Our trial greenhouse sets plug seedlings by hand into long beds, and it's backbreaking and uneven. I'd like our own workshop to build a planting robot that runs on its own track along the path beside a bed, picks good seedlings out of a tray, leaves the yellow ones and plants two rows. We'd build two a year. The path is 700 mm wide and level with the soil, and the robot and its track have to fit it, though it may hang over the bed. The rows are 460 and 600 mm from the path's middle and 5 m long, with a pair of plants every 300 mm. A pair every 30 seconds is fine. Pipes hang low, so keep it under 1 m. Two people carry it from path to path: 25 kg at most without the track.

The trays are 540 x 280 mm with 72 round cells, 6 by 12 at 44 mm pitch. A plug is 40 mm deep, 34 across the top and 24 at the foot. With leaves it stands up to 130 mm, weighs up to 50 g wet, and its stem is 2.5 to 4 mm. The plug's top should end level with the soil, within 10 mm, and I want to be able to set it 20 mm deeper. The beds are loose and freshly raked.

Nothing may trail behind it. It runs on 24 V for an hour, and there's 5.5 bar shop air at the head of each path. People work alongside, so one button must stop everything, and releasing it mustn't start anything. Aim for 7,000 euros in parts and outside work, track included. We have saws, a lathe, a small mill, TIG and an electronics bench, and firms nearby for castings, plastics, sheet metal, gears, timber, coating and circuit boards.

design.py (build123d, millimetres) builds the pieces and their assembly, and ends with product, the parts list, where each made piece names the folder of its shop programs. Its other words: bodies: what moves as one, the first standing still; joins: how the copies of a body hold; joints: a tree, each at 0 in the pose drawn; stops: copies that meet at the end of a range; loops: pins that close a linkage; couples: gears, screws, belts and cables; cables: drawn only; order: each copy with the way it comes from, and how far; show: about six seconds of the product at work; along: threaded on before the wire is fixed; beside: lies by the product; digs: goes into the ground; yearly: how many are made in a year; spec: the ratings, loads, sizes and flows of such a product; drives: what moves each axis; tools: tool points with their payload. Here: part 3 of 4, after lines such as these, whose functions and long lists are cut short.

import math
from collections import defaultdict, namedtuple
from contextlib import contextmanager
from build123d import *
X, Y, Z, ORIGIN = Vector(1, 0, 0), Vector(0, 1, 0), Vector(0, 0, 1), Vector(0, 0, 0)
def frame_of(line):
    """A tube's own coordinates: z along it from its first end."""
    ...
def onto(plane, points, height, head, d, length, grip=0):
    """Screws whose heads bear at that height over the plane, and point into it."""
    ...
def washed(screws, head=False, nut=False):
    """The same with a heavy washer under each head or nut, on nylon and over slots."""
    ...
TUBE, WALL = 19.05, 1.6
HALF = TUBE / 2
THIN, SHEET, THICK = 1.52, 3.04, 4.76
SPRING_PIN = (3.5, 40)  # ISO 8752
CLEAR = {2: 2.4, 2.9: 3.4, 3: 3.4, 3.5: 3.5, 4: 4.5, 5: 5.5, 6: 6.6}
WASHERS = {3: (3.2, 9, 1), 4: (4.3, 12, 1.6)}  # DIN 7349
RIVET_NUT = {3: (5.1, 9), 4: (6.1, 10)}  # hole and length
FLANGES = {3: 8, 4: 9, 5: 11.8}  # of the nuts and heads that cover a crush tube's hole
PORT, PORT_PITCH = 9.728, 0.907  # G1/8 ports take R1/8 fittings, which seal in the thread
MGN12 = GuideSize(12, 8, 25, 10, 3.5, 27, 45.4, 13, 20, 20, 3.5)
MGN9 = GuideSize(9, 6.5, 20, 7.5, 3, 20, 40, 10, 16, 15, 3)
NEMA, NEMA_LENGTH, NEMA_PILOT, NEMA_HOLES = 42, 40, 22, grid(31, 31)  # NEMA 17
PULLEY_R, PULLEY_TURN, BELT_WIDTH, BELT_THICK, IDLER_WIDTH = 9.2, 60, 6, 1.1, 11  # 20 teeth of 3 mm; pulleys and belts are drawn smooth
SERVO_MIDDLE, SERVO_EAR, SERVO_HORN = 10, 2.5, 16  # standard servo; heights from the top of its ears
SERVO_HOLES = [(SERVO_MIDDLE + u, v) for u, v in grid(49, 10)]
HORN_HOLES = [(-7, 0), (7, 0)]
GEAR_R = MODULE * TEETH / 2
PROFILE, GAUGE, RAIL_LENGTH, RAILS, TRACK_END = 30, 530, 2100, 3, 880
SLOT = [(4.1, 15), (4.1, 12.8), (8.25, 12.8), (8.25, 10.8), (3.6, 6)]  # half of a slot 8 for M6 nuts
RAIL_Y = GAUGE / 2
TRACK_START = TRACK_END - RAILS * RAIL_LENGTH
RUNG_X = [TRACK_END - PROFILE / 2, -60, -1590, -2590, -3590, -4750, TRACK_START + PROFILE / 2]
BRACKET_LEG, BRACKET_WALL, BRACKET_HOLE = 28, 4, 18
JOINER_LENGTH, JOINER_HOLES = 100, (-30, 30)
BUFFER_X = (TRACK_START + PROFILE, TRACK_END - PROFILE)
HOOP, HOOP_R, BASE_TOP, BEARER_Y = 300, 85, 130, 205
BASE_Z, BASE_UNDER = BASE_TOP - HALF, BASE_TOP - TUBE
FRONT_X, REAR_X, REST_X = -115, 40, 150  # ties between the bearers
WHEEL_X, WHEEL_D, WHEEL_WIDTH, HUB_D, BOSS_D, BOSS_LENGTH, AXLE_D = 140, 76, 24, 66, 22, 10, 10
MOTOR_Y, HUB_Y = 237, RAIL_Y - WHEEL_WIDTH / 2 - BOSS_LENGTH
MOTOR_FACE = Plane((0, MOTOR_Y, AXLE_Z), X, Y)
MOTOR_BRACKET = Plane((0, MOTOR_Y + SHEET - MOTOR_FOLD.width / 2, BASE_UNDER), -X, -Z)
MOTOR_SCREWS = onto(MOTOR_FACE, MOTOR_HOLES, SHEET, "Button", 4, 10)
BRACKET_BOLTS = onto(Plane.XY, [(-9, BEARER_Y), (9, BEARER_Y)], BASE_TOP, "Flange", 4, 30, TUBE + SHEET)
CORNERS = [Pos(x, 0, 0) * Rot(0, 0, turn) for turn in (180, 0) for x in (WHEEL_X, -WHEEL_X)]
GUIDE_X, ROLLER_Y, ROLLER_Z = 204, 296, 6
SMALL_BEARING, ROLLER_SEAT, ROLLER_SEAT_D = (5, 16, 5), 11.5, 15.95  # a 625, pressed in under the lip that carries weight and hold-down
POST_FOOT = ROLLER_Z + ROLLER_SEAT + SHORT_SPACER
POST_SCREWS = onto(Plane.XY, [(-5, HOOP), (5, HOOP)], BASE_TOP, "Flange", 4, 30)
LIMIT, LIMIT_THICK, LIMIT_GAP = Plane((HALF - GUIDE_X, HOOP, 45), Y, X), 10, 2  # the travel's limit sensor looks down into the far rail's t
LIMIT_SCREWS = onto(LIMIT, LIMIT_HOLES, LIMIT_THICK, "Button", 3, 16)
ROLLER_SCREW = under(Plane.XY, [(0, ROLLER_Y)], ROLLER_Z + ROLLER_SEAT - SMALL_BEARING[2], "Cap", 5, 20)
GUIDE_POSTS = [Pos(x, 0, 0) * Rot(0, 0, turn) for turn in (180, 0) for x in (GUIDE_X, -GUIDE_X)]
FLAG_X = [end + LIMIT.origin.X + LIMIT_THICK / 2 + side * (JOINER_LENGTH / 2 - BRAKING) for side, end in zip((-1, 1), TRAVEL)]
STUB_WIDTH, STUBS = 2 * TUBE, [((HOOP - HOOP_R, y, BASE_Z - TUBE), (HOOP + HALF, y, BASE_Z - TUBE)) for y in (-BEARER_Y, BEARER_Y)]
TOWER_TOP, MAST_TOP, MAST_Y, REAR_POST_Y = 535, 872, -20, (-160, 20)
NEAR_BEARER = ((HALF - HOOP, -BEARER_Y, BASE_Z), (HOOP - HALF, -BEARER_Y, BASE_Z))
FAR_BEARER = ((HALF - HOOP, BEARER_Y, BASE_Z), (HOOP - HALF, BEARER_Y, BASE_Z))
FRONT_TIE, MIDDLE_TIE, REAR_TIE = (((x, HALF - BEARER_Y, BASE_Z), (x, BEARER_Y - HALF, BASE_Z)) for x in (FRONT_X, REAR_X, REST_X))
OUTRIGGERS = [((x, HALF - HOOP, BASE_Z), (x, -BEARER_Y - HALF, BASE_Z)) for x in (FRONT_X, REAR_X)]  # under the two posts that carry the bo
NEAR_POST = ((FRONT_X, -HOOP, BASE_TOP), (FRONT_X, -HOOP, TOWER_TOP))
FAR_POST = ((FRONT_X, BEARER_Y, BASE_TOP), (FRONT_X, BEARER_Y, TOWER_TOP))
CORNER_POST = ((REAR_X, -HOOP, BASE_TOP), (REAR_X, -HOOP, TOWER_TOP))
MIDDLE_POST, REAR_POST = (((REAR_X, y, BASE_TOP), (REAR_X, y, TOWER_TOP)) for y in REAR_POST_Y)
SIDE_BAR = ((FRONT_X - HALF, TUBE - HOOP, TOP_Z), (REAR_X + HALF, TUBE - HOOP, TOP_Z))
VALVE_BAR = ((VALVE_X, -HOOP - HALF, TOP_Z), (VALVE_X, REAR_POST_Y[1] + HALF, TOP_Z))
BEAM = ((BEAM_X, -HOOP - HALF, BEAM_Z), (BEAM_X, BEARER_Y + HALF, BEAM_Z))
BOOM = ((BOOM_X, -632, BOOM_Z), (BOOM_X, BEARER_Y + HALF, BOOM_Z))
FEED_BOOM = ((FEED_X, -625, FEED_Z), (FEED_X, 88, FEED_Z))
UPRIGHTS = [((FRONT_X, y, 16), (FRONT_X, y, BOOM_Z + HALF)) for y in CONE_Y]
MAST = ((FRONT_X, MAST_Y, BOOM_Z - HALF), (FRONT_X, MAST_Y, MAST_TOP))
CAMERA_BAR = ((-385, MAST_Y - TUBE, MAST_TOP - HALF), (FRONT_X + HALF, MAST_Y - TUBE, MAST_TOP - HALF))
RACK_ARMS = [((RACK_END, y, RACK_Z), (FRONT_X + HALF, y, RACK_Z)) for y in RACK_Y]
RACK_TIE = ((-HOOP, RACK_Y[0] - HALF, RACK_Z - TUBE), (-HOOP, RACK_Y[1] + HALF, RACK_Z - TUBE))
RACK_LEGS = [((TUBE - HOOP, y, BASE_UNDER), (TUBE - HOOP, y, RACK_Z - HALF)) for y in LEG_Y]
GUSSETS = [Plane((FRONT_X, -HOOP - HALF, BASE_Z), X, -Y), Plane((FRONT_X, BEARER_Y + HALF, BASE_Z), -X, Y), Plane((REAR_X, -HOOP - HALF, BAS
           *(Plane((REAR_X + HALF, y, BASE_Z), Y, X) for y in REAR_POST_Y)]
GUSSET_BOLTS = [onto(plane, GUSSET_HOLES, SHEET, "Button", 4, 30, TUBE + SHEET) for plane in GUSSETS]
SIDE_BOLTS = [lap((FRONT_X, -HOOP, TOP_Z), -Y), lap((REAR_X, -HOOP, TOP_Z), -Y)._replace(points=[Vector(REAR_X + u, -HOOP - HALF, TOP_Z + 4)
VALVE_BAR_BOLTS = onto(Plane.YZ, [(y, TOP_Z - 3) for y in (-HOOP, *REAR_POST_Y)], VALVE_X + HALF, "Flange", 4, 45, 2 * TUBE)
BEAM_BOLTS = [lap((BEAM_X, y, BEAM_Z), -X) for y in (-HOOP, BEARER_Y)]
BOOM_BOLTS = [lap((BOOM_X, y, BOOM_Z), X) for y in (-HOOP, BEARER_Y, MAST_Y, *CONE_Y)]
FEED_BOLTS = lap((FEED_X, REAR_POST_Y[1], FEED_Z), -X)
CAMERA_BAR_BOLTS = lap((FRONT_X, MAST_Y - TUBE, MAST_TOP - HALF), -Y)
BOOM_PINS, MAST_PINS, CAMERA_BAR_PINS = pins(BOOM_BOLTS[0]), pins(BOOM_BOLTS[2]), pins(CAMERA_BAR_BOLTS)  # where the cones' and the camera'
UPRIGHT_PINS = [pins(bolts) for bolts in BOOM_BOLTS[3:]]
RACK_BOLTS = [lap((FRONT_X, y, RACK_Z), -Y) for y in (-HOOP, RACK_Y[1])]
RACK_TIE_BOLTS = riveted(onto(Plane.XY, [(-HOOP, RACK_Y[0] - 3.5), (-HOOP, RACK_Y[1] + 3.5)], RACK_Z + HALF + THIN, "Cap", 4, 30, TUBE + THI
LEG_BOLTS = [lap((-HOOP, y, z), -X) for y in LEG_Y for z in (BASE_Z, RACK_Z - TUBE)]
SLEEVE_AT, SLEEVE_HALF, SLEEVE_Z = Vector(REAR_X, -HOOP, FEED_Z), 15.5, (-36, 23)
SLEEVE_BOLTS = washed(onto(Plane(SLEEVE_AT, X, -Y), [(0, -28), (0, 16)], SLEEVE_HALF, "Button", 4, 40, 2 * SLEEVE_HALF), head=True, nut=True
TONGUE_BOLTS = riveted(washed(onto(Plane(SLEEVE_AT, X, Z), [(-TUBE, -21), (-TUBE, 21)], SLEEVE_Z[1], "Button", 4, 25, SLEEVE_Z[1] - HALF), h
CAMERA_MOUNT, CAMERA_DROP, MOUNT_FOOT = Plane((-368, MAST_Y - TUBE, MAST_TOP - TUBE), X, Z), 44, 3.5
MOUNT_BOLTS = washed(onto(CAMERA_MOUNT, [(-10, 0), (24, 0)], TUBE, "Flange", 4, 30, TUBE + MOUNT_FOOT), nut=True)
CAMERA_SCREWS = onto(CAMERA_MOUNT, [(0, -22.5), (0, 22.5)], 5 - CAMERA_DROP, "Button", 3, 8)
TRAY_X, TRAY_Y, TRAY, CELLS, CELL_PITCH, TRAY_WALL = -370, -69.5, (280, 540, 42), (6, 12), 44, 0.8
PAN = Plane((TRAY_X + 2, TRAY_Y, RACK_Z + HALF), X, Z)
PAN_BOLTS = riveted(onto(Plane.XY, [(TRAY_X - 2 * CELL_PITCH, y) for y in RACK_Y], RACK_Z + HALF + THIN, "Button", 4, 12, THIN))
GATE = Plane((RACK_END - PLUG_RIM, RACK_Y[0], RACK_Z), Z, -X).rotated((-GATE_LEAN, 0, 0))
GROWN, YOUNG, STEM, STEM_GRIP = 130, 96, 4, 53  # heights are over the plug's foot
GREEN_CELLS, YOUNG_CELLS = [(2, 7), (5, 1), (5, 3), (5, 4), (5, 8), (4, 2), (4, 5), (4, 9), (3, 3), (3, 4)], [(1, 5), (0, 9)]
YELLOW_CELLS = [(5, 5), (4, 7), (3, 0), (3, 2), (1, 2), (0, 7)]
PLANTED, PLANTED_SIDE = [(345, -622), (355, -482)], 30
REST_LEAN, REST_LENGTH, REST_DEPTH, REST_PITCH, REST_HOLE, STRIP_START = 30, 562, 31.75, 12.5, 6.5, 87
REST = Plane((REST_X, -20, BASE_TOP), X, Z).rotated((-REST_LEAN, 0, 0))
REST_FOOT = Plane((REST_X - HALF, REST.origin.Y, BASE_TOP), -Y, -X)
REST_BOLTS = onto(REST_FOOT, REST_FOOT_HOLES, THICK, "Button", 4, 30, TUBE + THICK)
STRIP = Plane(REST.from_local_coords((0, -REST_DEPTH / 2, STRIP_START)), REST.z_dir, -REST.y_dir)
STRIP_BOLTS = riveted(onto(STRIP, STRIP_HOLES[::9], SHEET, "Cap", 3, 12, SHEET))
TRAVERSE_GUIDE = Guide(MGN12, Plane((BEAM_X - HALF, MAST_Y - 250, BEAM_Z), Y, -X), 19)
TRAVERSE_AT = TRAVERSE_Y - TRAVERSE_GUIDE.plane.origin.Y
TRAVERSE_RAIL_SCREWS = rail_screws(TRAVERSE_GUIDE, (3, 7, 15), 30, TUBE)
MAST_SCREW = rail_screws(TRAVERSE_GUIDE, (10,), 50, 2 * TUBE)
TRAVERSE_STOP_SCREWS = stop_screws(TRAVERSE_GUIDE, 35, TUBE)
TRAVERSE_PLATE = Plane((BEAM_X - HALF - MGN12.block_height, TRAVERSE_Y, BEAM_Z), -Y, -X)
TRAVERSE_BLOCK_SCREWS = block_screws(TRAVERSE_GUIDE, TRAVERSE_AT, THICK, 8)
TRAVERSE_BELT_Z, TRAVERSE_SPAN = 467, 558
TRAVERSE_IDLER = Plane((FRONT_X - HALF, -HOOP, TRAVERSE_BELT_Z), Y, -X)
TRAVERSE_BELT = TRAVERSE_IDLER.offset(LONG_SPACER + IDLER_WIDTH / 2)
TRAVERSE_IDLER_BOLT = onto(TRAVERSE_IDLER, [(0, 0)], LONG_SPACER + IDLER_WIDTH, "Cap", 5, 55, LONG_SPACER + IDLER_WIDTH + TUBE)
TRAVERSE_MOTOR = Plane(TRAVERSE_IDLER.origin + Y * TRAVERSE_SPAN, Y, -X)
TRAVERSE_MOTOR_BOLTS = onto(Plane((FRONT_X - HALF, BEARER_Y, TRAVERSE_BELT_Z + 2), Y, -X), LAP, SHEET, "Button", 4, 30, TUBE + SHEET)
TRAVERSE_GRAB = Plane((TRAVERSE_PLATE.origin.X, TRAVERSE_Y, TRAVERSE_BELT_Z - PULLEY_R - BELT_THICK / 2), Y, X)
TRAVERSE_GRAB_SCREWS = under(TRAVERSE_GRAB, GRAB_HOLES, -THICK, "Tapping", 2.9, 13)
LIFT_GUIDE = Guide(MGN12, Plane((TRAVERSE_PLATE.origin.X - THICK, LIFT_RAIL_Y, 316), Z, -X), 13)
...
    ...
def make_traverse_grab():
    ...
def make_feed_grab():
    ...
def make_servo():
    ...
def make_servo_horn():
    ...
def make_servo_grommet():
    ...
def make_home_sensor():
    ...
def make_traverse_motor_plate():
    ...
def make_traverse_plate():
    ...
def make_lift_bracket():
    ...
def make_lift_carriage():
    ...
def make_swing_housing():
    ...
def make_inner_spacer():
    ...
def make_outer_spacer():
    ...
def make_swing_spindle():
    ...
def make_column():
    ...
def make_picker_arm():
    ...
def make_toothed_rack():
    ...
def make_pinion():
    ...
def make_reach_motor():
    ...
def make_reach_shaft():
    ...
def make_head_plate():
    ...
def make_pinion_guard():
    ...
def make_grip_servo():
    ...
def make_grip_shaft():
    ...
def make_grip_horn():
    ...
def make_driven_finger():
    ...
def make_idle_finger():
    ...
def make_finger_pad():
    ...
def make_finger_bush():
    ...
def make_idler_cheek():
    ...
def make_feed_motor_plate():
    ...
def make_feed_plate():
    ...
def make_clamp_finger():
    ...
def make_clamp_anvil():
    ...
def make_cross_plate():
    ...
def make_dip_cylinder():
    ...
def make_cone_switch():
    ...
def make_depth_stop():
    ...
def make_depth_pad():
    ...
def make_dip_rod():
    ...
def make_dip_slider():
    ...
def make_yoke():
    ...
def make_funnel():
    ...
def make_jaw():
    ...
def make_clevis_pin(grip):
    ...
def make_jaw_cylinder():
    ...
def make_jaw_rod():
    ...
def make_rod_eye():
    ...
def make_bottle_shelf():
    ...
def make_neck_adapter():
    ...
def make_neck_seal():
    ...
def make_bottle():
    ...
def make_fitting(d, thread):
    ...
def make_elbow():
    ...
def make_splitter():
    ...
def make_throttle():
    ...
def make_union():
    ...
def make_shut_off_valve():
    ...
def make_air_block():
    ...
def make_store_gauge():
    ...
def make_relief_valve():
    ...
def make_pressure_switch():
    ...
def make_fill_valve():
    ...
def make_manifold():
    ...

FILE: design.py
def make_valve():
    with BuildPart() as part:
        pad(rectangle(HALF, VALVE_FACE, -10.5, 10.5, 1), 4, 58)
        pad(rectangle(HALF + 2, VALVE_FACE - 2, -9, 9, 3), 58, 88)  # coil
        block(0, HALF + 2, -10.5, 10.5, 68, 84)  # its part of the island's plug rail
        for y, z in VALVE_PORTS:
            rod((VALVE_FACE, y, z), -X, 5, 5, CUT)
    return part.part


def make_regulator():
    with BuildPart() as part:
        pad(rectangle(-30, 30, -8, 8, 2), 0, 2, Plane.YZ)
        pad(rectangle(2, 42, -REGULATOR_HALF, REGULATOR_HALF, 4), -16, 38)
        disc(28, -46, -16, at=[(22, 0)])  # knob
        disc(12, 38, 52, at=[(22, 0)])  # valve plug
        rod((42, 0, 16), X, 28, 9)  # gauge
        for port in (REGULATOR_IN, REGULATOR_OUT):
            rod(port.origin - REGULATOR.origin, -port.z_dir, PORT, 10, CUT)
        drill(REGULATOR, REGULATOR_BOLTS)
    return part.part

# ======== Electrics
def make_panel():
    near, far = -HOOP - HALF - PANEL.origin.Y, REAR_POST_Y[1] + HALF - PANEL.origin.Y
    with BuildPart() as part:
        pad(outline([(near, 30), (-66, 30), (-66, -24), (66, -24), (66, 30), (far, 30), (far, 80), (near, 80)], 4), 0, SHEET)
        disc(RESET_D + 0.2, 0, SHEET, CUT, [RESET_AT])
        drill(PANEL, PANEL_BOLTS)
        drill(PANEL, CASE_SCREWS, ear_screws(COMPUTER, COMPUTER_SIZE), tapped=True)
    return part.part


def open_box(size):
    length, width, height = size
    slab(length, width, 0, height, 4)
    slab(length - 2 * CASE_WALL, width - 16, CASE_WALL, height, mode=CUT)
    slab(length - 16, width - 2 * CASE_WALL, CASE_WALL, height, mode=CUT)


def make_controller_case():
    length, width, height = CASE_SIZE
    with BuildPart() as part:
        open_box(CASE_SIZE)
        pad(rectangle(-42, 42, 18, 31, 4), 0, width, Plane.XZ, CUT)  # cable ways
        pad(rectangle(-35, 35, 18, 31, 4), 0, length, Plane.YZ, CUT)
        pad(rectangle(SOCKETS["pressure"][1] - 5, SOCKETS["usb"][1] + 7, 16, 31, 4), -length, 0, Plane.YZ, CUT)
        for u, v in ((-30, -16), (-10, -4), (10, 8), (30, 20)):  # slots for cable ties
            pad(rectangle(u - 2, u + 2, 11, 13), 0, width, Plane.XZ, CUT)
            pad(rectangle(v - 2, v + 2, 11, 13), -length, length, Plane.YZ, CUT)
        disc(7, CASE_WALL, BOARD_RISE, at=BOARD_HOLES)
        drill(CASE, CASE_SCREWS)
        drill(CASE, BOARD_SCREWS, CASE_LID_SCREWS, tapped=True)
    return part.part


def make_controller_lid():
    with BuildPart() as part:
        slab(*CASE_SIZE[:2], 0, LID, 4)
        with BuildSketch():
            with GridLocations(9, 0, 9, 1):
                SlotOverall(50, 3, rotation=60)
        extrude(amount=LID, mode=CUT)
        drill(CASE.offset(CASE_SIZE[2]), CASE_LID_SCREWS)
    return part.part


def make_controller_board():
    with BuildPart() as part:
        slab(BOARD[0], BOARD[1], 0, BOARD[2])
        disc(3.2, 0, BOARD[2], CUT, BOARD_HOLES)
    return part.part


def make_stop_box():
    with BuildPart() as part:
        open_box(STOP_BOX_SIZE)
        pad(rectangle(-16, 2, 56, 68, 5), 0, STOP_BOX_SIZE[0], Plane.YZ, CUT)  # way for the leads
        pad(rectangle(-9, -5, 50, 52), 0, STOP_BOX_SIZE[0], Plane.YZ, CUT)  # and a slot for their tie
        drill(STOP_BOX, STOP_BOX_BOLTS)
        drill(STOP_BOX, STOP_LID_SCREWS, tapped=True)
    return part.part


def make_stop_lid():
    with BuildPart() as part:
        slab(*STOP_BOX_SIZE[:2], 0, LID, 4)
        disc(BUTTON_HOLE, 0, LID, CUT, [(0, BUTTON_Y)])  # IEC 60947 22 mm cut-out
        drill(STOP_BOX.offset(STOP_BOX_SIZE[2]), STOP_LID_SCREWS)
    return part.part


def make_stop_button():
    with BuildPart() as part:
        turned([(0, -LID - 6), (11, -LID - 6), (11, 0), (15, 0), (15, 19), (20, 22), (20, 25), (14, 28), (0, 29)])
    return part.part


def make_stop_contacts():
    with BuildPart() as part:
        disc(28, -LID - 7, -LID)
        disc(22, -LID - 7, -LID, CUT)
        slab(28, 30, -LID - 40, -LID - 7, 2)
    return part.part


def make_reset_button():
    with BuildPart() as part:
        turned([(0, -16), (RESET_D / 2, -16), (RESET_D / 2, 0), (5.5, 0), (5.5, 2), (4, 2), (4, 6), (3, 7), (0, 7)])
    return part.part


def make_reset_nut():
    with BuildPart() as part:
        with BuildSketch():
            RegularPolygon(5, 6, major_radius=False)
            Circle(RESET_D / 2, mode=CUT)
        extrude(amount=2.5)
    return part.part


def make_cable_clip():
    with BuildPart() as part:
        block(-4, CLIP_EYE, -4.5, 4.5, 0, CLIP_TAB)
        rod((CLIP_EYE, -4.5, CLIP_R), Y, 2 * CLIP_R - 0.2, 9)
        rod((CLIP_EYE, -4.5, CLIP_R), Y, 2 * CLIP_R - 2, 9, CUT)
        disc(CLEAR[2.9], 0, CLIP_TAB, CUT)
    return part.part


def make_deck():
    half, notch = (REAR_X - FRONT_X + TUBE) / 2, REAR_POST_Y[1]
    with BuildPart() as part:
        pad(outline([(-half, -142), (-30, -142), (-30, -188), (30, -188), (30, -142), (half, -142), (half, notch - 12), (half - 24, notch - 12), (half - 24, notch + 12), (half, notch + 12), (half, 188), (-half, 188)], 4), 0, SHEET)
        pad(rectangle(-55, 55, BATTERY.origin.Y - 18, BATTERY.origin.Y + 18, 8), 0, SHEET, mode=CUT)
        drill(DECK, DECK_BOLTS)
        drill(DECK, STRAP_SCREWS, *[ear_screws(at, size) for _, at, size in DECK_UNITS], tapped=True)
    return part.part


def make_battery():
    with BuildPart() as part:
        slab(BATTERY_SIZE[0], BATTERY_SIZE[1], 0, BATTERY_SIZE[2], 5)
        block(10, 40, -20, 20, BATTERY_SIZE[2], BATTERY_SIZE[2] + 6)  # sockets and switch
    return part.part


def make_battery_strap():
    end, w, h = BATTERY_SIZE[0] / 2 + 0.4, BATTERY_SIZE[1] / 2 + 0.4, BATTERY_SIZE[2]
    side = [(w, h), (w, 0), (w + 14, 0), (w + 14, STRAP), (w + STRAP, STRAP), (w + STRAP, h + STRAP)]
    with BuildPart() as part:
        pad(outline(side + [(-u, v) for u, v in reversed(side)]), end - 22, end + STRAP, Plane.YZ)
        block(end, end + STRAP, -w, w, h - 24, h)
        drill(BATTERY, STRAP_SCREWS)
    return part.part


def make_electric_unit(size, fins=0):
    """A bought box with two mounting ears."""
    length, width, height = size
    with BuildPart() as part:
        slab(length, width, 0, height, 2)
        slab(length + 4 * EAR, 12, 0, EAR_THICK, 3)
        disc(CLEAR[3], 0, EAR_THICK, CUT, [(-length / 2 - EAR, 0), (length / 2 + EAR, 0)])
        if fins:
            with Locations((0, 0, height)), GridLocations(0, 4, 1, fins):
                Box(length - 20, 2, 3, mode=CUT)
    return part.part


# ======== Standard fasteners
def key_socket(across, z0, z1):
    with BuildSketch() as hexagon:
        RegularPolygon(across / 2, 6, major_radius=False)
    pad(hexagon.sketch, z0, z1, mode=CUT)


def shank(d, length):
    return [(0, -length), (0.38 * d, -length), (d / 2, 0.12 * d - length), (d / 2, 0)]


def make_cap_screw(d, length):
    head, key = {2: (3.8, 1.5), 3: (5.5, 2.5), 4: (7, 3), 5: (8.5, 4)}[d]
    with BuildPart() as part:
        turned([*shank(d, length), (head / 2, 0), (head / 2, 0.9 * d), (0.45 * head, d), (0, d)])
        key_socket(key, 0.45 * d, d)
    return part.part


def make_button_screw(d, length):
    head, key = {3: (5.7, 2), 4: (7.6, 2.5), 5: (9.5, 3), 6: (10.5, 4)}[d]
    with BuildPart() as part:
        turned([*shank(d, length), (head / 2, 0), (head / 2, 0.08 * d), (0.455 * head, 0.22 * d), (0.24 * head, 0.55 * d), (0, 0.55 * d)])
        key_socket(key, 0.22 * d, d)
    return part.part


def make_flange_screw(d, length):
    with BuildPart() as part:
        add(make_button_screw(d, length))
        disc(FLANGES[d], 0, 0.2 * d)
    return part.part


def make_tapping_screw(d, length):
    with BuildPart() as part:
        turned([(0, -length), (0.3, -length), (d / 2, 0.8 * d - length), (d / 2, 0), (2.75, 0), (2.75, 1.4), (1.8, 2.4), (0, 2.4)])
        slab(2.8, 0.6, 1.1, 2.4, mode=CUT)
        slab(0.6, 2.8, 1.1, 2.4, mode=CUT)
    return part.part


def make_set_screw(d, length):
    with BuildPart() as part:
        turned([*shank(d, length), (0, 0)])
        key_socket(d / 2, -0.39 * length, 0)
    return part.part


def make_lock_nut(d):
    across, high, whole = {3: (5.5, 2.4, 4), 4: (7, 3.2, 5), 5: (8, 4.7, 6.2), 6: (10, 5.2, 7)}[d]
    with BuildPart() as part:
        with BuildSketch():
            RegularPolygon(across / 2, 6, major_radius=False)
        extrude(amount=high)
        turned([(0, high), (0.47 * across, high), (0.4 * across, whole), (0, whole)])
        disc(d, 0, whole, CUT)
    return part.part


def make_flange_nut(d):
    with BuildPart() as part:
        add(make_lock_nut(d))
        add(ring(d, FLANGES[d], 0.2 * d))
    return part.part


def make_rivet_nut(d):  # without its thin head, which pulls in flush, and its bulge
    return ring(d, *RIVET_NUT[d])


def make_spring_pin():  # without its slot
    r, length = SPRING_PIN[0] / 2, SPRING_PIN[1]
    with BuildPart() as part:
        turned([(1, 0), (r - 0.3, 0), (r, 0.7), (r, length - 0.7), (r - 0.3, length), (1, length)])
    return part.part


def make_e_clip():
    with BuildPart() as part:
        disc(6, 0, 0.6)
        disc(PIN_GROOVE[0], 0, 0.6, CUT)
        block(0, 3, -0.95, 0.95, 0, 0.6, CUT)
    return part.part


# ======== Where each copy goes, in the order of assembly
PLACES, BODIES, AXES, JOINS, ORDER, BODY = defaultdict(list), defaultdict(list), {}, [], [[]], ["track"]


def put(piece, at, /, way=Z, travel=40, body=None, **how):
    """One step: a copy at each place, coming from way. Gives the name of the last."""
    names = []
    for place in at if isinstance(at, list) else [at]:
        PLACES[piece].append(place.location if isinstance(place, Plane) else place)
        names.append(f"{piece}-{len(PLACES[piece])}")
    BODIES[body or BODY[-1]] += names
    ORDER[-1].append({"put": names, "from": way, "travel": travel, **how})
    return names[-1]


def with_it(piece, at, body=None):
    """Another part of the bought unit that was put last."""
    name = put(piece, at, body=body)
    names = ORDER[-1].pop()["put"]
    ORDER[-1][-1]["put"] += names
    return name


@contextmanager
def on(body):
    BODY.append(body)
    yield
    BODY.pop()


@contextmanager
def bench(group, way, travel):
    """What is built aside and then brought in from way."""
    ORDER.append([])
    yield
    steps = ORDER.pop()
    ORDER[-1] += [{"group": group, "steps": steps}, {"put": ["@" + group], "from": way, "travel": travel}]


def bridge(screws):
    for mouth, depth in crossings(screws):
        put(f"{CRUSH_NAMES[depth]} M{screws.d}", mouth.offset(WALL - depth), mouth.z_dir, depth)


def tube_at(point):
    """The tube, of those in place, whose axis passes nearest to that point."""
    return min(AXES, key=lambda name: AXES[name].distance_to(point))


def set_rivet_nuts(*sets):
    for screws in sets:
        for seat in rivet_seats(screws):
            nut = put(f"Rivet nut M{screws.d}", seat.offset(-RIVET_NUT[screws.d][1]), seat.z_dir, 12)
            JOINS.append([nut, tube_at(seat.offset(-HALF).origin), "crimp"])


def drive_pins(pair):
    for p in pair.points:
        pin = put("Spring pin", Plane(p, z_dir=pair.way), -pair.way, pair.length + 2)
        JOINS.extend([pin, tube_at(p + pair.way * (pair.length / 2 + side * HALF)), "press"] for side in (-1, 1))


def fasten(*sets, deep=2, bridged=False):
    """Bolts have lock nuts, flanged over a crush tube; screws in tapped metal, and set screws, go in with threadlocker."""
    for s in sets:
        washer, beyond = f"Heavy washer M{round(s.d)}", s.length - s.grip + 2
        if not bridged:
            bridge(s)
        if s.washers[0]:
            put(washer, [Plane(p, z_dir=s.way) for p in s.points], -s.way, s.length + deep)
        put(f"{s.head} screw {'M' * (s.head != 'Tapping')}{s.d}x{s.length}", [Plane(p, z_dir=-s.way) for p in s.points], -s.way, s.length + deep)
        for p in s.points if s.grip else ():
            if s.washers[1]:
                put(washer, Plane(p + s.way * s.grip, z_dir=-s.way), s.way, beyond + 2)
            flanged = any((mouth.origin - p - s.way * s.grip).length < 0.1 for mouth, _ in crossings(s))
            put(f"{'Flange' if flanged else 'Lock'} nut M{s.d}", Plane(p + s.way * s.grip, z_dir=s.way), s.way, beyond)


def member(piece, line, way, *sets):
    name = put(piece, frame_of(line), way)
    AXES[name] = Edge.make_line(*line)
    fasten(*sets)
    return name


def hammer_nut(at, along, out):
    put("Hammer nut", Plane(at, along, out), out, 20, turn={"at": at, "axis": out, "angle": 90})


def lay_track():
    z = PROFILE / 2
    for side in (-1, 1):
        for k in range(RAILS):
            joint = Plane((TRACK_START + k * RAIL_LENGTH, side * RAIL_Y, z), X, Y * -side)
            if k:
                put("Rail joiner", joint, X, JOINER_LENGTH)
            put("Rail", Plane(joint.origin, Y, X), X, JOINER_LENGTH)
            if k:
                put("Set screw M6x8", [joint.location * Pos(x, 0, SLOT[-1][1] + 8) for x in JOINER_HOLES], joint.z_dir, 15)
    for x in RUNG_X:
        put("Rung", Plane((x, z - RAIL_Y, z), X, Y))
        for side in (-1, 1):
            out, inward = X if x < 0 else -X, Y * -side
            corner = Vector(x, side * (RAIL_Y - z), z) + out * z
            legs = [(out, inward), (inward, out)]
            for along, up in legs:
                hammer_nut(corner + along * BRACKET_HOLE - up * z, along, up)
            put("Corner bracket", Plane(corner, out, out.cross(inward)))
            for along, up in legs:
                put("Button screw M6x12", Plane(corner + along * BRACKET_HOLE + up * BRACKET_WALL, along, up), up, 50)
    for out, x, flag_x in zip((-X, X), BUFFER_X, FLAG_X):
        corner, flag = Vector(x, RAIL_Y + z, z), Pos(flag_x, RAIL_Y, z)
        hammer_nut(corner + out * BRACKET_HOLE - Y * z, X, Y)
        put("Corner bracket", Plane(corner, out, out.cross(Y)))
        put("Button screw M6x12", Plane(corner + out * BRACKET_HOLE + Y * BRACKET_WALL, X, Y), Y, 50)
        put("End buffer", Plane(corner + Y * BRACKET_HOLE, Y, -out), -out)
        put("Lock nut M6", Plane(corner + Y * BRACKET_HOLE + out * BRACKET_WALL, Z, out), out)
        put("Rail joiner", flag, out, abs(x - flag_x) + JOINER_LENGTH)
        put("Set screw M6x8", [flag * Pos(u, 0, SLOT[-1][1] + 8) for u in JOINER_HOLES], Z, 15)


def build_chassis():
    rear, front = put("Rear hoop", Pos(Z * BASE_Z)), put("Front hoop", Plane(Z * BASE_Z, -X, Z), -X)
    bearers = [member("Near bearer", NEAR_BEARER, Z), member("Far bearer", FAR_BEARER, Z)]
    ties = [member("Front tie", FRONT_TIE, Z), member("Middle tie", MIDDLE_TIE, Z), member("Rear tie", REAR_TIE, Z)]
    JOINS.extend([[front, rear, "weld"], *([a, b, "weld"] for a in bearers for b in (front, rear, *ties))])  # TIG, in a jig
    for line in OUTRIGGERS:
        outrigger = member("Outrigger", line, Z)
        JOINS.extend([[outrigger, bearers[0], "weld"], [outrigger, front if line[0][0] < 0 else rear, "weld"]])
    for line, bearer in zip(STUBS, bearers):
        stub = put("Bearer stub", frame_of(line), -Z)
        JOINS.extend([[stub, bearer, "weld"], [stub, rear, "weld"]])
    set_rivet_nuts(DECK_BOLTS, SHELF_BOLTS)
    for k, corner in enumerate(CORNERS, 1):
        axle = Plane(corner * MOTOR_FACE.location)
        put("Motor bracket", corner * MOTOR_BRACKET.location, axle.z_dir, 30)
        fasten(moved(BRACKET_BOLTS, corner))
        put("Wheel motor", axle, -axle.z_dir)
        with_it("Wheel shaft", axle, f"wheel {k}")
        fasten(moved(MOTOR_SCREWS, corner))
        hub = axle.offset(HUB_Y - MOTOR_Y)
        with on(f"wheel {k}"):
            with bench(f"wheel {k}", axle.z_dir, 80):
                JOINS.append([put("Wheel hub", hub), put("Tyre", hub.offset(BOSS_LENGTH), axle.z_dir), "glue"])
            put("Set screw M4x6", Plane(hub.from_local_coords((10.5, 0, BOSS_LENGTH / 2)), z_dir=hub.x_dir), hub.x_dir, 30)
    put("Deck", DECK)
    fasten(DECK_BOLTS)
    member("Tray rest", (REST.origin, REST.offset(REST_LENGTH).origin), Z)
    set_rivet_nuts(STRIP_BOLTS)
    put("Rest foot", REST_FOOT, -X)
    fasten(REST_BOLTS)
    put("Rest strip", STRIP, STRIP.z_dir)
    fasten(STRIP_BOLTS)
    with bench("bottle shelf", Z, 40):
        put("Bottle shelf", SHELF)
        for colour, y in zip(("Yellow", "Clear", "Green", "Blue"), BOTTLE_Y):
            put(f"{colour} neck adapter", SHELF.offset(THICK).location * Pos(0, y))
        fasten(ADAPTER_SCREWS)
    fasten(SHELF_BOLTS)


def build_tower():
    posts = {"Near post": NEAR_POST, "Far post": FAR_POST, "Corner post": CORNER_POST, "Middle post": MIDDLE_POST, "Rear post": REAR_POST}
    for (piece, line), plane, bolts in zip(posts.items(), GUSSETS, GUSSET_BOLTS):
        member(piece, line, Z)
        put("Gusset", plane, plane.z_dir, 20)
        fasten(bolts)
    member("Feed boom", FEED_BOOM, -X, FEED_BOLTS)
    set_rivet_nuts(TONGUE_BOLTS)
    bridge(SLEEVE_BOLTS)
    put("Boom sleeve", Pos(SLEEVE_AT), Z, 200)
    fasten(SLEEVE_BOLTS, bridged=True)
    fasten(TONGUE_BOLTS)
    fit_guide("Feed rail", FEED_GUIDE, FEED_AT, "feed", FEED_RAIL_SCREWS, FEED_STOP_SCREWS)
    member("Upper boom", BOOM, X, *BOOM_BOLTS[:2])
    member("Mast", MAST, -X, BOOM_BOLTS[2])
    for line, bolts in zip(UPRIGHTS, BOOM_BOLTS[3:]):
        member("Upright", line, -X, bolts)
    for pair in (BOOM_PINS, MAST_PINS, *UPRIGHT_PINS):
        drive_pins(pair)
    fit_clips(POST_CLIP, *BOOM_CLIPS)
    member("Gantry beam", BEAM, -X, *BEAM_BOLTS)
    bridge(MAST_SCREW)
    fit_guide("Traverse rail", TRAVERSE_GUIDE, TRAVERSE_AT, "traverse", TRAVERSE_RAIL_SCREWS, TRAVERSE_STOP_SCREWS)
    fasten(MAST_SCREW, bridged=True)
    member("Side bar", SIDE_BAR, Z, *SIDE_BOLTS)
    member("Valve bar", VALVE_BAR, X, VALVE_BAR_BOLTS)
    set_rivet_nuts(PANEL_BOLTS, STOP_BOX_BOLTS, MANIFOLD_BOLTS, REGULATOR_BOLTS)
    put("Panel", PANEL, X)
    reset = PANEL.location * Pos(*RESET_AT)
    put("Reset button", reset * Pos(Z * SHEET), X, 20)
    put("Reset nut", reset * Rot(180, 0, 0), -X, 20)
    fasten(PANEL_BOLTS)
    for piece, line, bolts in zip(("Near rack arm", "Far rack arm"), RACK_ARMS, RACK_BOLTS):
        member(piece, line, -X, bolts)
    with bench("rack tie", -Z, 40):
        member("Rack tie", RACK_TIE, Z)
        set_rivet_nuts(RACK_TIE_BOLTS)
    set_rivet_nuts(PAN_BOLTS)
    for k, line in enumerate(RACK_LEGS):
        member("Rack leg", line, X, *LEG_BOLTS[2 * k:2 * k + 2])
    JOINS.append([put("Tube insert", Plane(GATE.origin, Z, -X), -X), "Near rack arm-1", "press"])


def fit_clips(*clips):
    for clip in clips:
        put("Cable clip", clip, clip.z_dir, 15)
    fasten(*clip_screws(*clips))


def fit_guide(rail, guide, at, body, screws, stops, kind="Guide"):
    plane, last = guide.plane, (guide.holes - 1) * guide.size.pitch
    put(rail, plane, plane.z_dir, 20)
    with_it(f"{kind} block", plane.location * Pos(at, 0, 0), body)
    put(f"{kind} stop", [plane.location, plane.location * Pos(last, 0, 0)], plane.z_dir, 20)
    fasten(screws, stops)


def fit_stepper(face, body, shaft="Stepper shaft", case="Stepper"):
    put(case, face, -face.z_dir, 30 if case == "Stepper" else SCREW_LENGTH + 5)
    with_it(shaft, face, body)
    fasten(washed(onto(face, NEMA_HOLES, SHEET, "Cap", 3, 8), head=True))


def fit_pulley(belt, span, body):
    at = Plane(belt.origin + belt.x_dir * span, belt.x_dir, belt.z_dir)
    put("Pulley", at, at.z_dir, 25, body)
    put("Set screw M3x5", Plane(at.from_local_coords((7, 0, PULLEY_SCREW_Z)), z_dir=at.x_dir), at.x_dir, 25, body)


def fit_idler(belt, body, bolt):
    put("Idler race", belt.offset(-IDLER_WIDTH / 2), belt.z_dir, 20)
    with_it("Idler", belt, body)
    fasten(bolt)


def fit_servo(at, body, screws):
    put("Servo", at, -at.z_dir, 25)
    with_it("Servo horn", at, body)
    fasten(screws)


def fit_sensor(k):
    set_rivet_nuts(SENSOR_SCREWS[k])
    put("Home sensor", SENSORS[k], SENSORS[k].z_dir, 20)
    fasten(SENSOR_SCREWS[k])


def jaw_ports(unit, side):
    return [Plane((unit * Pos(COMPACT / 2, side * JAW_ROD_Y, YOKE_TOP + z)).position, Z, X) for z in COMPACT_PORTS]


def dip_ports(at):
    return [Plane(at + (-DIP_BODY[0] / 2, y, z), Z, -X) for y, z in DIP_PORTS]


def clevis_pin(piece, at, out, half):
    put(piece, Plane(at + out * half, Z, -out), out, 2 * half + 10)
    put("E clip", Plane(at - out * (half + PIN_PLAY + 0.05), -Z, -out), Z, 6)


def build_planting_units():
    for k, unit in enumerate(UNITS, 1):
        stop = put("Depth stop", unit * DEPTH_STOP, -Z, 75)
        clevis_pin("Depth pin", (unit * DEPTH_STOP).position, -Y, DEPTH_HALF)
        JOINS.append([put("Depth pad", unit * DEPTH_STOP * Pos(DEPTH_NOSE, 0, DEPTH_TOP) * Rot(180, 0, 0)), stop, "glue"])
        put("Dip rail", unit * DIP_GUIDE.plane.location, Z, 55)
        fasten(moved(DIP_RAIL_SCREWS, unit))
        with on(f"cone {k}"):
            put("Guide block", unit * DIP_GUIDE.plane.location * Pos(DIP_AT, 0, 0), Z, 60)
            put("Dip slider", unit * Pos(SLIDER_X, 0, YOKE_TOP), X)
            fasten(moved(SLIDER_SCREWS, unit))
    put("Cross plate", CROSS_PLATE, X)
    fasten(CROSS_BOLTS)
    for k, (unit, at) in enumerate(zip(UNITS, DIP_CYLINDERS), 1):
        put("Dip cylinder", Pos(at), X)
        with_it("Dip rod", Pos(at), f"cone {k}")
        with_it("Cone switch", Pos(at))
        fasten(DIP_SCREWS[k - 1])
        put("Elbow", dip_ports(at), -X)
    for k, (unit, at) in enumerate(zip(UNITS, DIP_CYLINDERS), 1):
        with on(f"cone {k}"):
            put("Yoke", unit * YOKES[k - 1].location, -Z, 20)
            fasten(moved(YOKE_SCREWS, unit))
            put("Lock nut M6", Plane((at.X, at.Y, YOKE_TOP - THICK), X, -Z), -Z, 20)
            for n, side in enumerate((-1, 1), 2 * k - 1):
                put("Jaw cylinder", unit * Pos(0, side * JAW_ROD_Y, YOKE_TOP))
                with_it("Jaw rod", unit * Pos(0, side * JAW_ROD_Y, YOKE_TOP), f"jaw rod {n}")
                put("Rod eye", unit * Pos(0, side * JAW_ROD_Y, EYE_Z), -Z, 20, f"jaw rod {n}")
                put("Fitting M5", jaw_ports(unit, side), X)
            put("Funnel", unit, Z, 70)
            fasten(moved(COMPACT_SCREWS, unit))
        for n, side in enumerate((-1, 1), 2 * k - 1):
            put("Jaw", unit * Rot(0, 0, 90 - 90 * side), body=f"jaw {n}", path=[Z * -9, X * 70])
            with on(f"cone {k}"):
                clevis_pin("Jaw pin", unit.position + (0, side * HINGE_Y, HINGE_Z), X, CHEEK[1])
            with on(f"jaw rod {n}"):
                clevis_pin("Jaw pin", unit.position + (0, side * JAW_ROD_Y, EYE_Z), X, CHEEK[1])


def build_feed():
    bridge(CHEEK_BOLTS)
    put("Idler cheek", FEED_IDLER, -Z)
    put("Cheek spacer", FEED_IDLER.offset(-TUBE), -Y)
    put("Idler cheek", FEED_IDLER.offset(-TUBE - SHEET))
    fasten(CHEEK_BOLTS, bridged=True)
    put("Short spacer", FEED_IDLER.offset(SHEET), -Z)
    fit_idler(FEED_BELT, "feed idler", FEED_IDLER_BOLT)
    put("Feed motor plate", FEED_MOTOR, -Z)
    fasten(FEED_MOTOR_BOLTS)
    fit_stepper(FEED_MOTOR, "feed pulley")
    fit_pulley(FEED_BELT, FEED_SPAN, "feed pulley")
    fit_sensor(1)
    with on("feed"):
        with bench("feed carriage", -X, 32):
            put("Feed plate", FEED_PLATE)
            put("Feed grab", FEED_GRAB, X)
            fasten(FEED_GRAB_SCREWS)
            fit_clips(FEED_CLIP)
            for k, (clamp, servo) in enumerate(zip(CLAMPS, CLAMP_SERVOS)):
                fit_servo(servo, f"clamp {k + 1}", CLAMP_SERVO_SCREWS[k])
                put("Clamp anvil", clamp.offset(SHEET), -X)
                fasten(ANVIL_SCREWS[k])
                with on(f"clamp {k + 1}"):
                    put("Clamp finger", Plane(servo.offset(SERVO_HORN).origin, -Y, -X), -X)
                    fasten(onto(servo, HORN_HOLES, SERVO_HORN + FINGER_HUB, "Button", 3, 8))
        fasten(FEED_BLOCK_SCREWS)
    put("Feed belt", FEED_BELT, in_place="wound")

def build_gripper_head():
    fingers = [HEAD.location * Pos(side * GEAR_R, -FINGER_DROP, FINGER_OUT) * Rot(0, 0, side * FINGER_OPEN) for side in (1, -1)]
    pinion = Plane(ARM_AXIS.from_local_coords((-HEAD_OUT, 0, PINION_RISE)), Z, Y)
    put("Head plate", HEAD)
    put("Reach motor", REACH_MOTOR, -Y)
    with_it("Reach shaft", REACH_MOTOR, "pinion")
    fasten(REACH_MOTOR_SCREWS)
    put("Pinion", pinion, Y, body="pinion")
    put("Set screw M3x5", Pos(pinion.from_local_coords((7.5, 0, -8))), body="pinion")
    put("Grip servo", GRIP_SERVO, Y)
    with_it("Grip shaft", fingers[0] * Pos(0, 0, -FINGER_OUT), "driven finger")
    fasten(GRIP_SERVO_SCREWS)
    put("Grip horn", fingers[0] * Pos(0, 0, -FINGER_OUT), -Y, 15, "driven finger")
    put("Finger bush", HEAD.location * Pos(-GEAR_R, -FINGER_DROP, SHEET), -Y)
    for piece, at, side in zip(("Idle finger", "Driven finger"), fingers[::-1], (1, -1)):
        with on(piece.lower()), bench(piece.lower(), -Y, 40):
            name = put(piece, at)
            for way in (-1, 1):
                face = Plane(at * Plane((side * (GEAR_R - PAD[1]), -PAD_DROP, FINGER_CRANK + way * (PAD_WIDTH + PAD_GROOVE) / 2), Y, X * side).location)
                JOINS.append([name, put("Finger pad", face, face.z_dir, 10), "glue"])
    with on("driven finger"):
        fasten(onto(Plane(fingers[0]), MICRO_HORN_HOLES, SHIELD[1], "Cap", 2, 8))
    put("Washer M3", HEAD.location * Pos(-GEAR_R, -FINGER_DROP, SHEET + BUSH_LENGTH), -Y)
    fasten(FINGER_BOLT)


def build_swing_bearing():
    housing = put("Swing housing", SWING)
    for z in SWING_SEATS:
        if z > SWING_SEAT:
            put("Outer spacer", SWING.offset(z - BEARING_GAP))
            put("Inner spacer", SWING.offset(z - BEARING_GAP), body="arm")
        JOINS.append([put("Swing outer ring", SWING.offset(z)), housing, "press"])
        JOINS.append([with_it("Swing inner ring", SWING.offset(z), "arm"), "Swing spindle-1", "press"])
    fasten(KEEPER_SCREWS)
    put("Swing spindle", SWING_SERVO, body="arm")


def build_picker():
    put("Long spacer", TRAVERSE_IDLER, -X)
    fit_idler(TRAVERSE_BELT, "traverse idler", TRAVERSE_IDLER_BOLT)
    put("Traverse motor plate", TRAVERSE_MOTOR, -X)
    fasten(TRAVERSE_MOTOR_BOLTS)
    fit_stepper(TRAVERSE_MOTOR, "traverse pulley")
    fit_pulley(TRAVERSE_BELT, TRAVERSE_SPAN, "traverse pulley")
    fit_sensor(0)
    with on("traverse"):
        with bench("lift", -X, 60):
            put("Traverse plate", TRAVERSE_PLATE)
            put("Traverse grab", TRAVERSE_GRAB, X)
            fasten(TRAVERSE_GRAB_SCREWS)
            fit_guide("Lift rail", LIFT_GUIDE, LIFT_AT, "lift", LIFT_RAIL_SCREWS, LIFT_STOP_SCREWS)
            put("Lift bracket", LIFT_BRACKET)
            fasten(LIFT_BRACKET_SCREWS)
            fit_sensor(2)
            fit_clips(*PLATE_CLIPS, LIFT_CLIP)
        fasten(TRAVERSE_BLOCK_SCREWS)
        fit_stepper(LIFT_MOTOR, "lead screw", "Lead screw", "Lift stepper")
    put("Traverse belt", TRAVERSE_BELT, in_place="wound")
    with on("lift"):
        with bench("lift carriage", -Z, 240):
            put("Lift carriage", SWING)
            put("Lead nut", LEAD_NUT, -Z)
            fasten(NUT_SCREWS)
            with bench("swing bearing", Z, 30):
                build_swing_bearing()
            fasten(HOUSING_SCREWS)
            put("Servo", SWING_SERVO, -Z, 25)
            with_it("Servo horn", SWING_SERVO, "arm")
            with_it("Servo grommet", [SWING_SERVO.location * Pos(*at) for at in SERVO_HOLES])
            with on("arm"):
                fasten(SPINDLE_SCREWS)
            fasten(SWING_SERVO_SCREWS)
        fasten(LIFT_BLOCK_SCREWS)
    with on("arm"):
        put("Column", SWING)
        fasten(COLUMN_SCREWS)
        member("Picker arm", ARM, Z, ARM_BOLTS)
        set_rivet_nuts(TOOTHED_RACK_BOLTS)
        put("Toothed rack", ARM_AXIS.offset(ARM_HALF))
        fasten(TOOTHED_RACK_BOLTS)
        fit_guide("Reach rail", REACH_GUIDE, REACH_AT, "head", REACH_RAIL_SCREWS, REACH_STOP_SCREWS, "Reach")
    with on("head"):
        with bench("gripper head", -Y, 50):
            build_gripper_head()
        fasten(HEAD_SCREWS)
        put("Pinion guard", HEAD)
        fasten(GUARD_SCREWS)
    member("Camera bar", CAMERA_BAR, -Y, CAMERA_BAR_BOLTS)
    drive_pins(CAMERA_BAR_PINS)
    put("Camera mount", CAMERA_MOUNT, -Z, 20)
    fasten(MOUNT_BOLTS)
    put("Camera", CAMERA_MOUNT.offset(-CAMERA_DROP), -Z, 20)
    fasten(CAMERA_SCREWS)


def adapter_port(k, side):
    return Plane(SHELF.origin + (side * ADAPTER_D / 2, BOTTLE_Y[k], THICK + ADAPTER_PORT), Y, X * side)


def valve_ports(k):
    return [Plane(VALVE_AT[k] + (VALVE_FACE, y, z), Z, X) for y, z in VALVE_PORTS]


def fit_air():
    put("Manifold", MANIFOLD)
    with_it("Valve", [Pos(at) for at in VALVE_AT])
    fasten(MANIFOLD_BOLTS)
    put("Elbow", [port for k in range(4) for port in valve_ports(k)], X)
    put("Regulator", REGULATOR, X)
    fasten(REGULATOR_BOLTS)
    for port in (INLET, REGULATOR_OUT, REGULATOR_IN):
        put("Fitting G8", port, port.z_dir, 10)
    for k in range(len(BOTTLE_Y)):
        for side in (-1, 1) if k else (1,):
            put("Fitting G8", adapter_port(k, side), X * side, 12)
    put("Air block", AIR_BLOCK, -X, 12)
    for piece, port in BLOCK_PORTS.items():
        put(piece, port, port.z_dir, 12)
    for y in BOTTLE_Y:
        foot = SHELF.origin + (0, y, THICK)
        put("Neck seal", Pos(foot + Z * ADAPTER_HEIGHT))
        put("Bottle", Pos(foot + Z * NECK_SEAT), Z, 15)
    # Y pieces, throttles, unions and the shut-off valve hang on their tubes and go in with them, and the tube is cut at each
    put("Shut-off valve", SHUT_OFF, X)
    put("Union", SUPPLY_UNION, X)
    put("Union", list(DIP_UNIONS.values()), -X, 15)
    put("Splitter", [Pos(at) for at in SPLITTERS])
    put("Throttle", [Plane(at, THROTTLE_WAY.cross(X), THROTTLE_WAY) for at in THROTTLES])


def fit_electrics():
    put("Controller case", CASE, X)
    fasten(CASE_SCREWS, deep=CASE_SIZE[2])
    put("Controller board", CASE.offset(BOARD_RISE), X)
    fasten(BOARD_SCREWS, deep=CASE_SIZE[2])
    put("Controller lid", CASE.offset(CASE_SIZE[2]), X, 20)
    fasten(CASE_LID_SCREWS)
    put("Stop box", STOP_BOX)
    fasten(STOP_BOX_BOLTS)
    button = STOP_BOX.offset(STOP_BOX_SIZE[2] + LID).location * Pos(0, BUTTON_Y)
    with bench("stop button", Z, 50):
        put("Stop lid", STOP_BOX.offset(STOP_BOX_SIZE[2]))
        put("Stop button", button)
        put("Stop contacts", button, -Z)
    fasten(STOP_LID_SCREWS)
    put("Computer", COMPUTER, X)
    fasten(ear_screws(COMPUTER, COMPUTER_SIZE), deep=COMPUTER_SIZE[2])


def fit_deck():
    for piece, at, size in DECK_UNITS:
        put(piece, at)
        fasten(ear_screws(at, size), deep=size[2])
    put("Battery", BATTERY)
    put("Battery strap", [BATTERY, BATTERY.rotated((0, 0, 180))], Z, 70)
    fasten(STRAP_SCREWS)


def cell(i, j):
    return Vector(TRAY_X + (i - (CELLS[0] - 1) / 2) * CELL_PITCH, TRAY_Y + (j - (CELLS[1] - 1) / 2) * CELL_PITCH, PAN.origin.Z + THIN + TRAY_WALL)


def load_tray():
    bridge(RACK_TIE_BOLTS)
    put("Tray pan", PAN)
    fasten(RACK_TIE_BOLTS, bridged=True)
    fasten(PAN_BOLTS)
    tray = put("Plug tray", Pos(TRAY_X, TRAY_Y, PAN.origin.Z + THIN), Z, 60)
    JOINS.append([tray, "Tray pan-1", "rests"])
    for piece, cells in (("Green seedling", GREEN_CELLS), ("Young seedling", YOUNG_CELLS), ("Yellow seedling", YELLOW_CELLS)):
        for i, j in cells:
            JOINS.append([put(piece, Pos(cell(i, j)) * Rot(0, 0, 180 * (i + j)), Z, 45), tray, "rests"])
    put("Tray gate", GATE, -X)
    put("Thumb screw", GATE.offset(SHEET), -X)


def fit_guide_posts():
    for k, at in enumerate(GUIDE_POSTS, 1):
        seat = at * Pos(0, ROLLER_Y, ROLLER_Z + ROLLER_SEAT - SMALL_BEARING[2])
        with bench(f"guide post {k}", Plane(at).y_dir, 40):
            with bench(f"roller {k}", -Z, 5):
                roller = put("Guide roller", at * Pos(0, ROLLER_Y, ROLLER_Z), body=f"roller {k}")
                JOINS.append([put("Roller outer ring", seat, -Z, 12, f"roller {k}"), roller, "press"])
                with_it("Roller inner ring", seat)
            put("Short spacer", seat * Pos(0, 0, SMALL_BEARING[2]))
            put("Guide post", at * Pos(0, HOOP, POST_FOOT))
            fasten(moved(ROLLER_SCREW, at))
        fasten(moved(POST_SCREWS, at))
    put("Limit sensor", LIMIT, Y, 60)
    fasten(LIMIT_SCREWS)


lay_track()
with on("carriage"):
    with bench("carriage", Z, 150):
        build_chassis()
        build_tower()
        fit_deck()
        build_planting_units()
        build_feed()
        build_picker()
        fit_air()
        fit_electrics()
    fit_guide_posts()
    load_tray()
for spot in PLANTED:
    JOINS.append([put("Planted plug", Pos(*spot) * Rot(0, 0, 15)), put("Planted shoot", Pos(*spot, 4) * Rot(0, 0, -90)), "press"])


def copies(piece, shape):
    return [at * shape for at in PLACES[piece]]


if __name__ == "__main__":
    assembly = Compound(children=[
        *copies("Rail", make_rail()),  # Rail
        *copies("Rail joiner", make_rail_joiner()),  # Rail joiner
        *copies("Rung", make_rung()),  # Rung
        *copies("Hammer nut", make_hammer_nut()),  # Hammer nut
        *copies("Corner bracket", make_corner_bracket()),  # Corner bracket
        *copies("End buffer", make_end_buffer()),  # End buffer
        *copies("Rear hoop", make_rear_hoop()),  # Rear hoop
        *copies("Front hoop", make_front_hoop()),  # Front hoop
        *copies("Near bearer", make_near_bearer()),  # Near bearer
        *copies("Far bearer", make_far_bearer()),  # Far bearer
        *copies("Front tie", make_front_tie()),  # Front tie
        *copies("Middle tie", make_middle_tie()),  # Middle tie
        *copies("Rear tie", make_rear_tie()),  # Rear tie
        *copies("Outrigger", make_outrigger()),  # Outrigger
        *copies("Bearer stub", make_bearer_stub()),  # Bearer stub
        *copies("Motor bracket", make_motor_bracket()),  # Motor bracket
        *copies("Crush tube M4", make_crush_tube_m4()),  # Crush tube M4
        *copies("Wheel motor", make_wheel_motor()),  # Wheel motor
        *copies("Wheel shaft", make_wheel_shaft()),  # Wheel shaft
        *copies("Wheel hub", make_wheel_hub()),  # Wheel hub
        *copies("Tyre", make_tyre()),  # Tyre
        *copies("Deck", make_deck()),  # Deck
        *copies("Tray rest", make_tray_rest()),  # Tray rest
        *copies("Rest foot", make_rest_foot()),  # Rest foot
        *copies("Rest strip", make_rest_strip()),  # Rest strip
        *copies("Bottle shelf", make_bottle_shelf()),  # Bottle shelf
        *copies("Near post", make_near_post()),  # Near post
        *copies("Gusset", make_gusset()),  # Gusset
        *copies("Far post", make_far_post()),  # Far post
        *copies("Corner post", make_corner_post()),  # Corner post
        *copies("Middle post", make_middle_post()),  # Middle post
        *copies("Rear post", make_rear_post()),  # Rear post
        *copies("Feed boom", make_feed_boom()),  # Feed boom
        *copies("Boom sleeve", make_boom_sleeve()),  # Boom sleeve
        *copies("Heavy washer M4", ring(*WASHERS[4])),  # Heavy washer M4
        *copies("Feed rail", make_guide_rail(FEED_GUIDE)),  # Feed rail
        *copies("Guide block", make_guide_block(MGN12)),  # Guide block
        *copies("Guide stop", make_guide_stop()),  # Guide stop
        *copies("Crush tube M3", make_crush_tube_m3()),  # Crush tube M3
        *copies("Upper boom", make_upper_boom()),  # Upper boom
        *copies("Mast", make_mast()),  # Mast
        *copies("Upright", make_upright()),  # Upright
        *copies("Spring pin", make_spring_pin()),  # Spring pin
        *copies("Cable clip", make_cable_clip()),  # Cable clip
        *copies("Gantry beam", make_gantry_beam()),  # Gantry beam
        *copies("Traverse rail", make_guide_rail(TRAVERSE_GUIDE)),  # Traverse rail
        *copies("Side bar", make_side_bar()),  # Side bar
        *copies("Valve bar", make_valve_bar()),  # Valve bar
        *copies("Panel", make_panel()),  # Panel
        *copies("Reset button", make_reset_button()),  # Reset button
        *copies("Reset nut", make_reset_nut()),  # Reset nut
        *copies("Near rack arm", make_near_rack_arm()),  # Near rack arm
        *copies("Far rack arm", make_far_rack_arm()),  # Far rack arm
        *copies("Rack tie", make_rack_tie()),  # Rack tie
        *copies("Rack leg", make_rack_leg()),  # Rack leg
        *copies("Tube insert", make_tube_insert()),  # Tube insert
        *copies("Motor driver", make_electric_unit(DRIVER_SIZE)),  # Motor driver
        *copies("Power relay", make_electric_unit(RELAY_SIZE)),  # Power relay
        *copies("Converter", make_electric_unit(CONVERTER_SIZE, fins=8)),  # Converter
        *copies("Power hub", make_electric_unit(HUB_SIZE)),  # Power hub
        *copies("Battery", make_battery()),  # Battery
        *copies("Battery strap", make_battery_strap()),  # Battery strap
        *copies("Depth stop", make_depth_stop()),  # Depth stop
        *copies("Depth pin", make_clevis_pin(2 * DEPTH_HALF)),  # Depth pin
        *copies("Depth pad", make_depth_pad()),  # Depth pad
        *copies("Dip rail", make_guide_rail(DIP_GUIDE)),  # Dip rail
        *copies("Dip slider", make_dip_slider()),  # Dip slider
        *copies("Heavy washer M3", ring(*WASHERS[3])),  # Heavy washer M3
        *copies("Cross plate", make_cross_plate()),  # Cross plate
        *copies("Dip cylinder", make_dip_cylinder()),  # Dip cylinder
        *copies("Dip rod", make_dip_rod()),  # Dip rod
        *copies("Cone switch", make_cone_switch()),  # Cone switch
        *copies("Elbow", make_elbow()),  # Elbow
        *copies("Yoke", make_yoke()),  # Yoke
        *copies("Jaw cylinder", make_jaw_cylinder()),  # Jaw cylinder
        *copies("Jaw rod", make_jaw_rod()),  # Jaw rod
        *copies("Rod eye", make_rod_eye()),  # Rod eye
        *copies("Fitting M5", make_fitting(5, 4)),  # Fitting M5
        *copies("Funnel", make_funnel()),  # Funnel
        *copies("Jaw", make_jaw()),  # Jaw
        *copies("Jaw pin", make_clevis_pin(2 * CHEEK[1])),  # Jaw pin
        *copies("E clip", make_e_clip()),  # E clip
        *copies("Idler cheek", make_idler_cheek()),  # Idler cheek
        *copies("Cheek spacer", make_cheek_spacer()),  # Cheek spacer
        *copies("Short spacer", make_short_spacer()),  # Short spacer
        *copies("Idler race", make_idler_race()),  # Idler race
        *copies("Idler", make_idler()),  # Idler
        *copies("Feed motor plate", make_feed_motor_plate()),  # Feed motor plate
        *copies("Stepper", make_stepper()),  # Stepper
        *copies("Stepper shaft", make_stepper_shaft()),  # Stepper shaft
        *copies("Pulley", make_pulley()),  # Pulley
        *copies("Home sensor", make_home_sensor()),  # Home sensor
        *copies("Feed plate", make_feed_plate()),  # Feed plate
        *copies("Feed grab", make_feed_grab()),  # Feed grab
        *copies("Servo", make_servo()),  # Servo
        *copies("Servo horn", make_servo_horn()),  # Servo horn
        *copies("Clamp anvil", make_clamp_anvil()),  # Clamp anvil
        *copies("Clamp finger", make_clamp_finger()),  # Clamp finger
        *copies("Feed belt", make_belt(FEED_SPAN)),  # Feed belt
        *copies("Long spacer", make_long_spacer()),  # Long spacer
        *copies("Crush tube M5", make_crush_tube_m5()),  # Crush tube M5
        *copies("Traverse motor plate", make_traverse_motor_plate()),  # Traverse motor plate
        *copies("Traverse plate", make_traverse_plate()),  # Traverse plate
        *copies("Traverse grab", make_traverse_grab()),  # Traverse grab
        *copies("Lift rail", make_guide_rail(LIFT_GUIDE)),  # Lift rail
        *copies("Lift bracket", make_lift_bracket()),  # Lift bracket
        *copies("Lift stepper", make_lift_stepper()),  # Lift stepper
        *copies("Lead screw", make_lead_screw()),  # Lead screw
        *copies("Traverse belt", make_belt(TRAVERSE_SPAN)),  # Traverse belt
        *copies("Lift carriage", make_lift_carriage()),  # Lift carriage
        *copies("Lead nut", make_lead_nut()),  # Lead nut
        *copies("Swing housing", make_swing_housing()),  # Swing housing
        *copies("Outer spacer", make_outer_spacer()),  # Outer spacer
        *copies("Inner spacer", make_inner_spacer()),  # Inner spacer
        *copies("Swing outer ring", make_outer_ring(*SWING_BEARING)),  # Swing outer ring
        *copies("Swing inner ring", make_inner_ring(*SWING_BEARING)),  # Swing inner ring
        *copies("Swing spindle", make_swing_spindle()),  # Swing spindle
        *copies("Servo grommet", make_servo_grommet()),  # Servo grommet
        *copies("Column", make_column()),  # Column
        *copies("Picker arm", make_picker_arm()),  # Picker arm
        *copies("Short crush tube M4", make_short_crush_tube_m4()),  # Short crush tube M4
        *copies("Toothed rack", make_toothed_rack()),  # Toothed rack
        *copies("Short crush tube M3", make_short_crush_tube_m3()),  # Short crush tube M3
        *copies("Reach rail", make_guide_rail(REACH_GUIDE)),  # Reach rail
        *copies("Reach block", make_guide_block(MGN9)),  # Reach block
        *copies("Reach stop", make_reach_stop()),  # Reach stop
        *copies("Head plate", make_head_plate()),  # Head plate
        *copies("Reach motor", make_reach_motor()),  # Reach motor
        *copies("Reach shaft", make_reach_shaft()),  # Reach shaft
        *copies("Pinion", make_pinion()),  # Pinion
        *copies("Grip servo", make_grip_servo()),  # Grip servo
        *copies("Grip shaft", make_grip_shaft()),  # Grip shaft
        *copies("Grip horn", make_grip_horn()),  # Grip horn
        *copies("Finger bush", make_finger_bush()),  # Finger bush
        *copies("Driven finger", make_driven_finger()),  # Driven finger
        *copies("Finger pad", make_finger_pad()),  # Finger pad
        *copies("Idle finger", make_idle_finger()),  # Idle finger
        *copies("Pinion guard", make_pinion_guard()),  # Pinion guard
        *copies("Camera bar", make_camera_bar()),  # Camera bar
        *copies("Camera mount", make_camera_mount()),  # Camera mount
        *copies("Camera", make_camera()),  # Camera
        *copies("Manifold", make_manifold()),  # Manifold
        *copies("Valve", make_valve()),  # Valve
        *copies("Regulator", make_regulator()),  # Regulator
        *copies("Fitting G8", make_fitting(PORT, 7)),  # Fitting G8
        *copies("Yellow neck adapter", make_neck_adapter()),  # Yellow neck adapter
        *copies("Fill valve", make_fill_valve()),  # Fill valve
        *copies("Air block", make_air_block()),  # Air block
        *copies("Store gauge", make_store_gauge()),  # Store gauge
        *copies("Relief valve", make_relief_valve()),  # Relief valve
        *copies("Pressure switch", make_pressure_switch()),  # Pressure switch
        *copies("Clear neck adapter", make_neck_adapter()),  # Clear neck adapter
        *copies("Green neck adapter", make_neck_adapter()),  # Green neck adapter
        *copies("Blue neck adapter", make_neck_adapter()),  # Blue neck adapter
        *copies("Neck seal", make_neck_seal()),  # Neck seal
        *copies("Bottle", make_bottle()),  # Bottle
        *copies("Splitter", make_splitter()),  # Splitter
        *copies("Throttle", make_throttle()),  # Throttle
        *copies("Union", make_union()),  # Union
        *copies("Shut-off valve", make_shut_off_valve()),  # Shut-off valve
        *copies("Controller case", make_controller_case()),  # Controller case
        *copies("Controller board", make_controller_board()),  # Controller board
        *copies("Controller lid", make_controller_lid()),  # Controller lid
        *copies("Stop box", make_stop_box()),  # Stop box
        *copies("Stop lid", make_stop_lid()),  # Stop lid
        *copies("Stop button", make_stop_button()),  # Stop button
        *copies("Stop contacts", make_stop_contacts()),  # Stop contacts
        *copies("Computer", make_electric_unit(COMPUTER_SIZE)),  # Computer
        *copies("Guide roller", make_guide_roller()),  # Guide roller
        *copies("Roller outer ring", make_outer_ring(*SMALL_BEARING)),  # Roller outer ring
        *copies("Roller inner ring", make_inner_ring(*SMALL_BEARING)),  # Roller inner ring
        *copies("Guide post", make_guide_post()),  # Guide post
        *copies("Limit sensor", make_limit_sensor()),  # Limit sensor
        *copies("Tray pan", make_tray_pan()),  # Tray pan
        *copies("Plug tray", make_plug_tray()),  # Plug tray
        *copies("Green seedling", make_seedling(GROWN)),  # Green seedling
        *copies("Young seedling", make_seedling(YOUNG)),  # Young seedling
        *copies("Yellow seedling", make_seedling(GROWN)),  # Yellow seedling
        *copies("Tray gate", make_tray_gate()),  # Tray gate
        *copies("Thumb screw", make_thumb_screw()),  # Thumb screw
        *copies("Planted plug", make_planted_plug()),  # Planted plug
        *copies("Planted shoot", make_planted_shoot()),  # Planted shoot
        *copies("Button screw M3x6", make_button_screw(3, 6)),  # Button screw M3x6
        *copies("Button screw M3x8", make_button_screw(3, 8)),  # Button screw M3x8
        *copies("Button screw M3x10", make_button_screw(3, 10)),  # Button screw M3x10
        *copies("Button screw M3x12", make_button_screw(3, 12)),  # Button screw M3x12
        *copies("Button screw M3x16", make_button_screw(3, 16)),  # Button screw M3x16
        *copies("Button screw M3x20", make_button_screw(3, 20)),  # Button screw M3x20
        *copies("Button screw M3x30", make_button_screw(3, 30)),  # Button screw M3x30
        *copies("Button screw M3x35", make_button_screw(3, 35)),  # Button screw M3x35
        *copies("Button screw M4x8", make_button_screw(4, 8)),  # Button screw M4x8
        *copies("Button screw M4x10", make_button_screw(4, 10)),  # Button screw M4x10
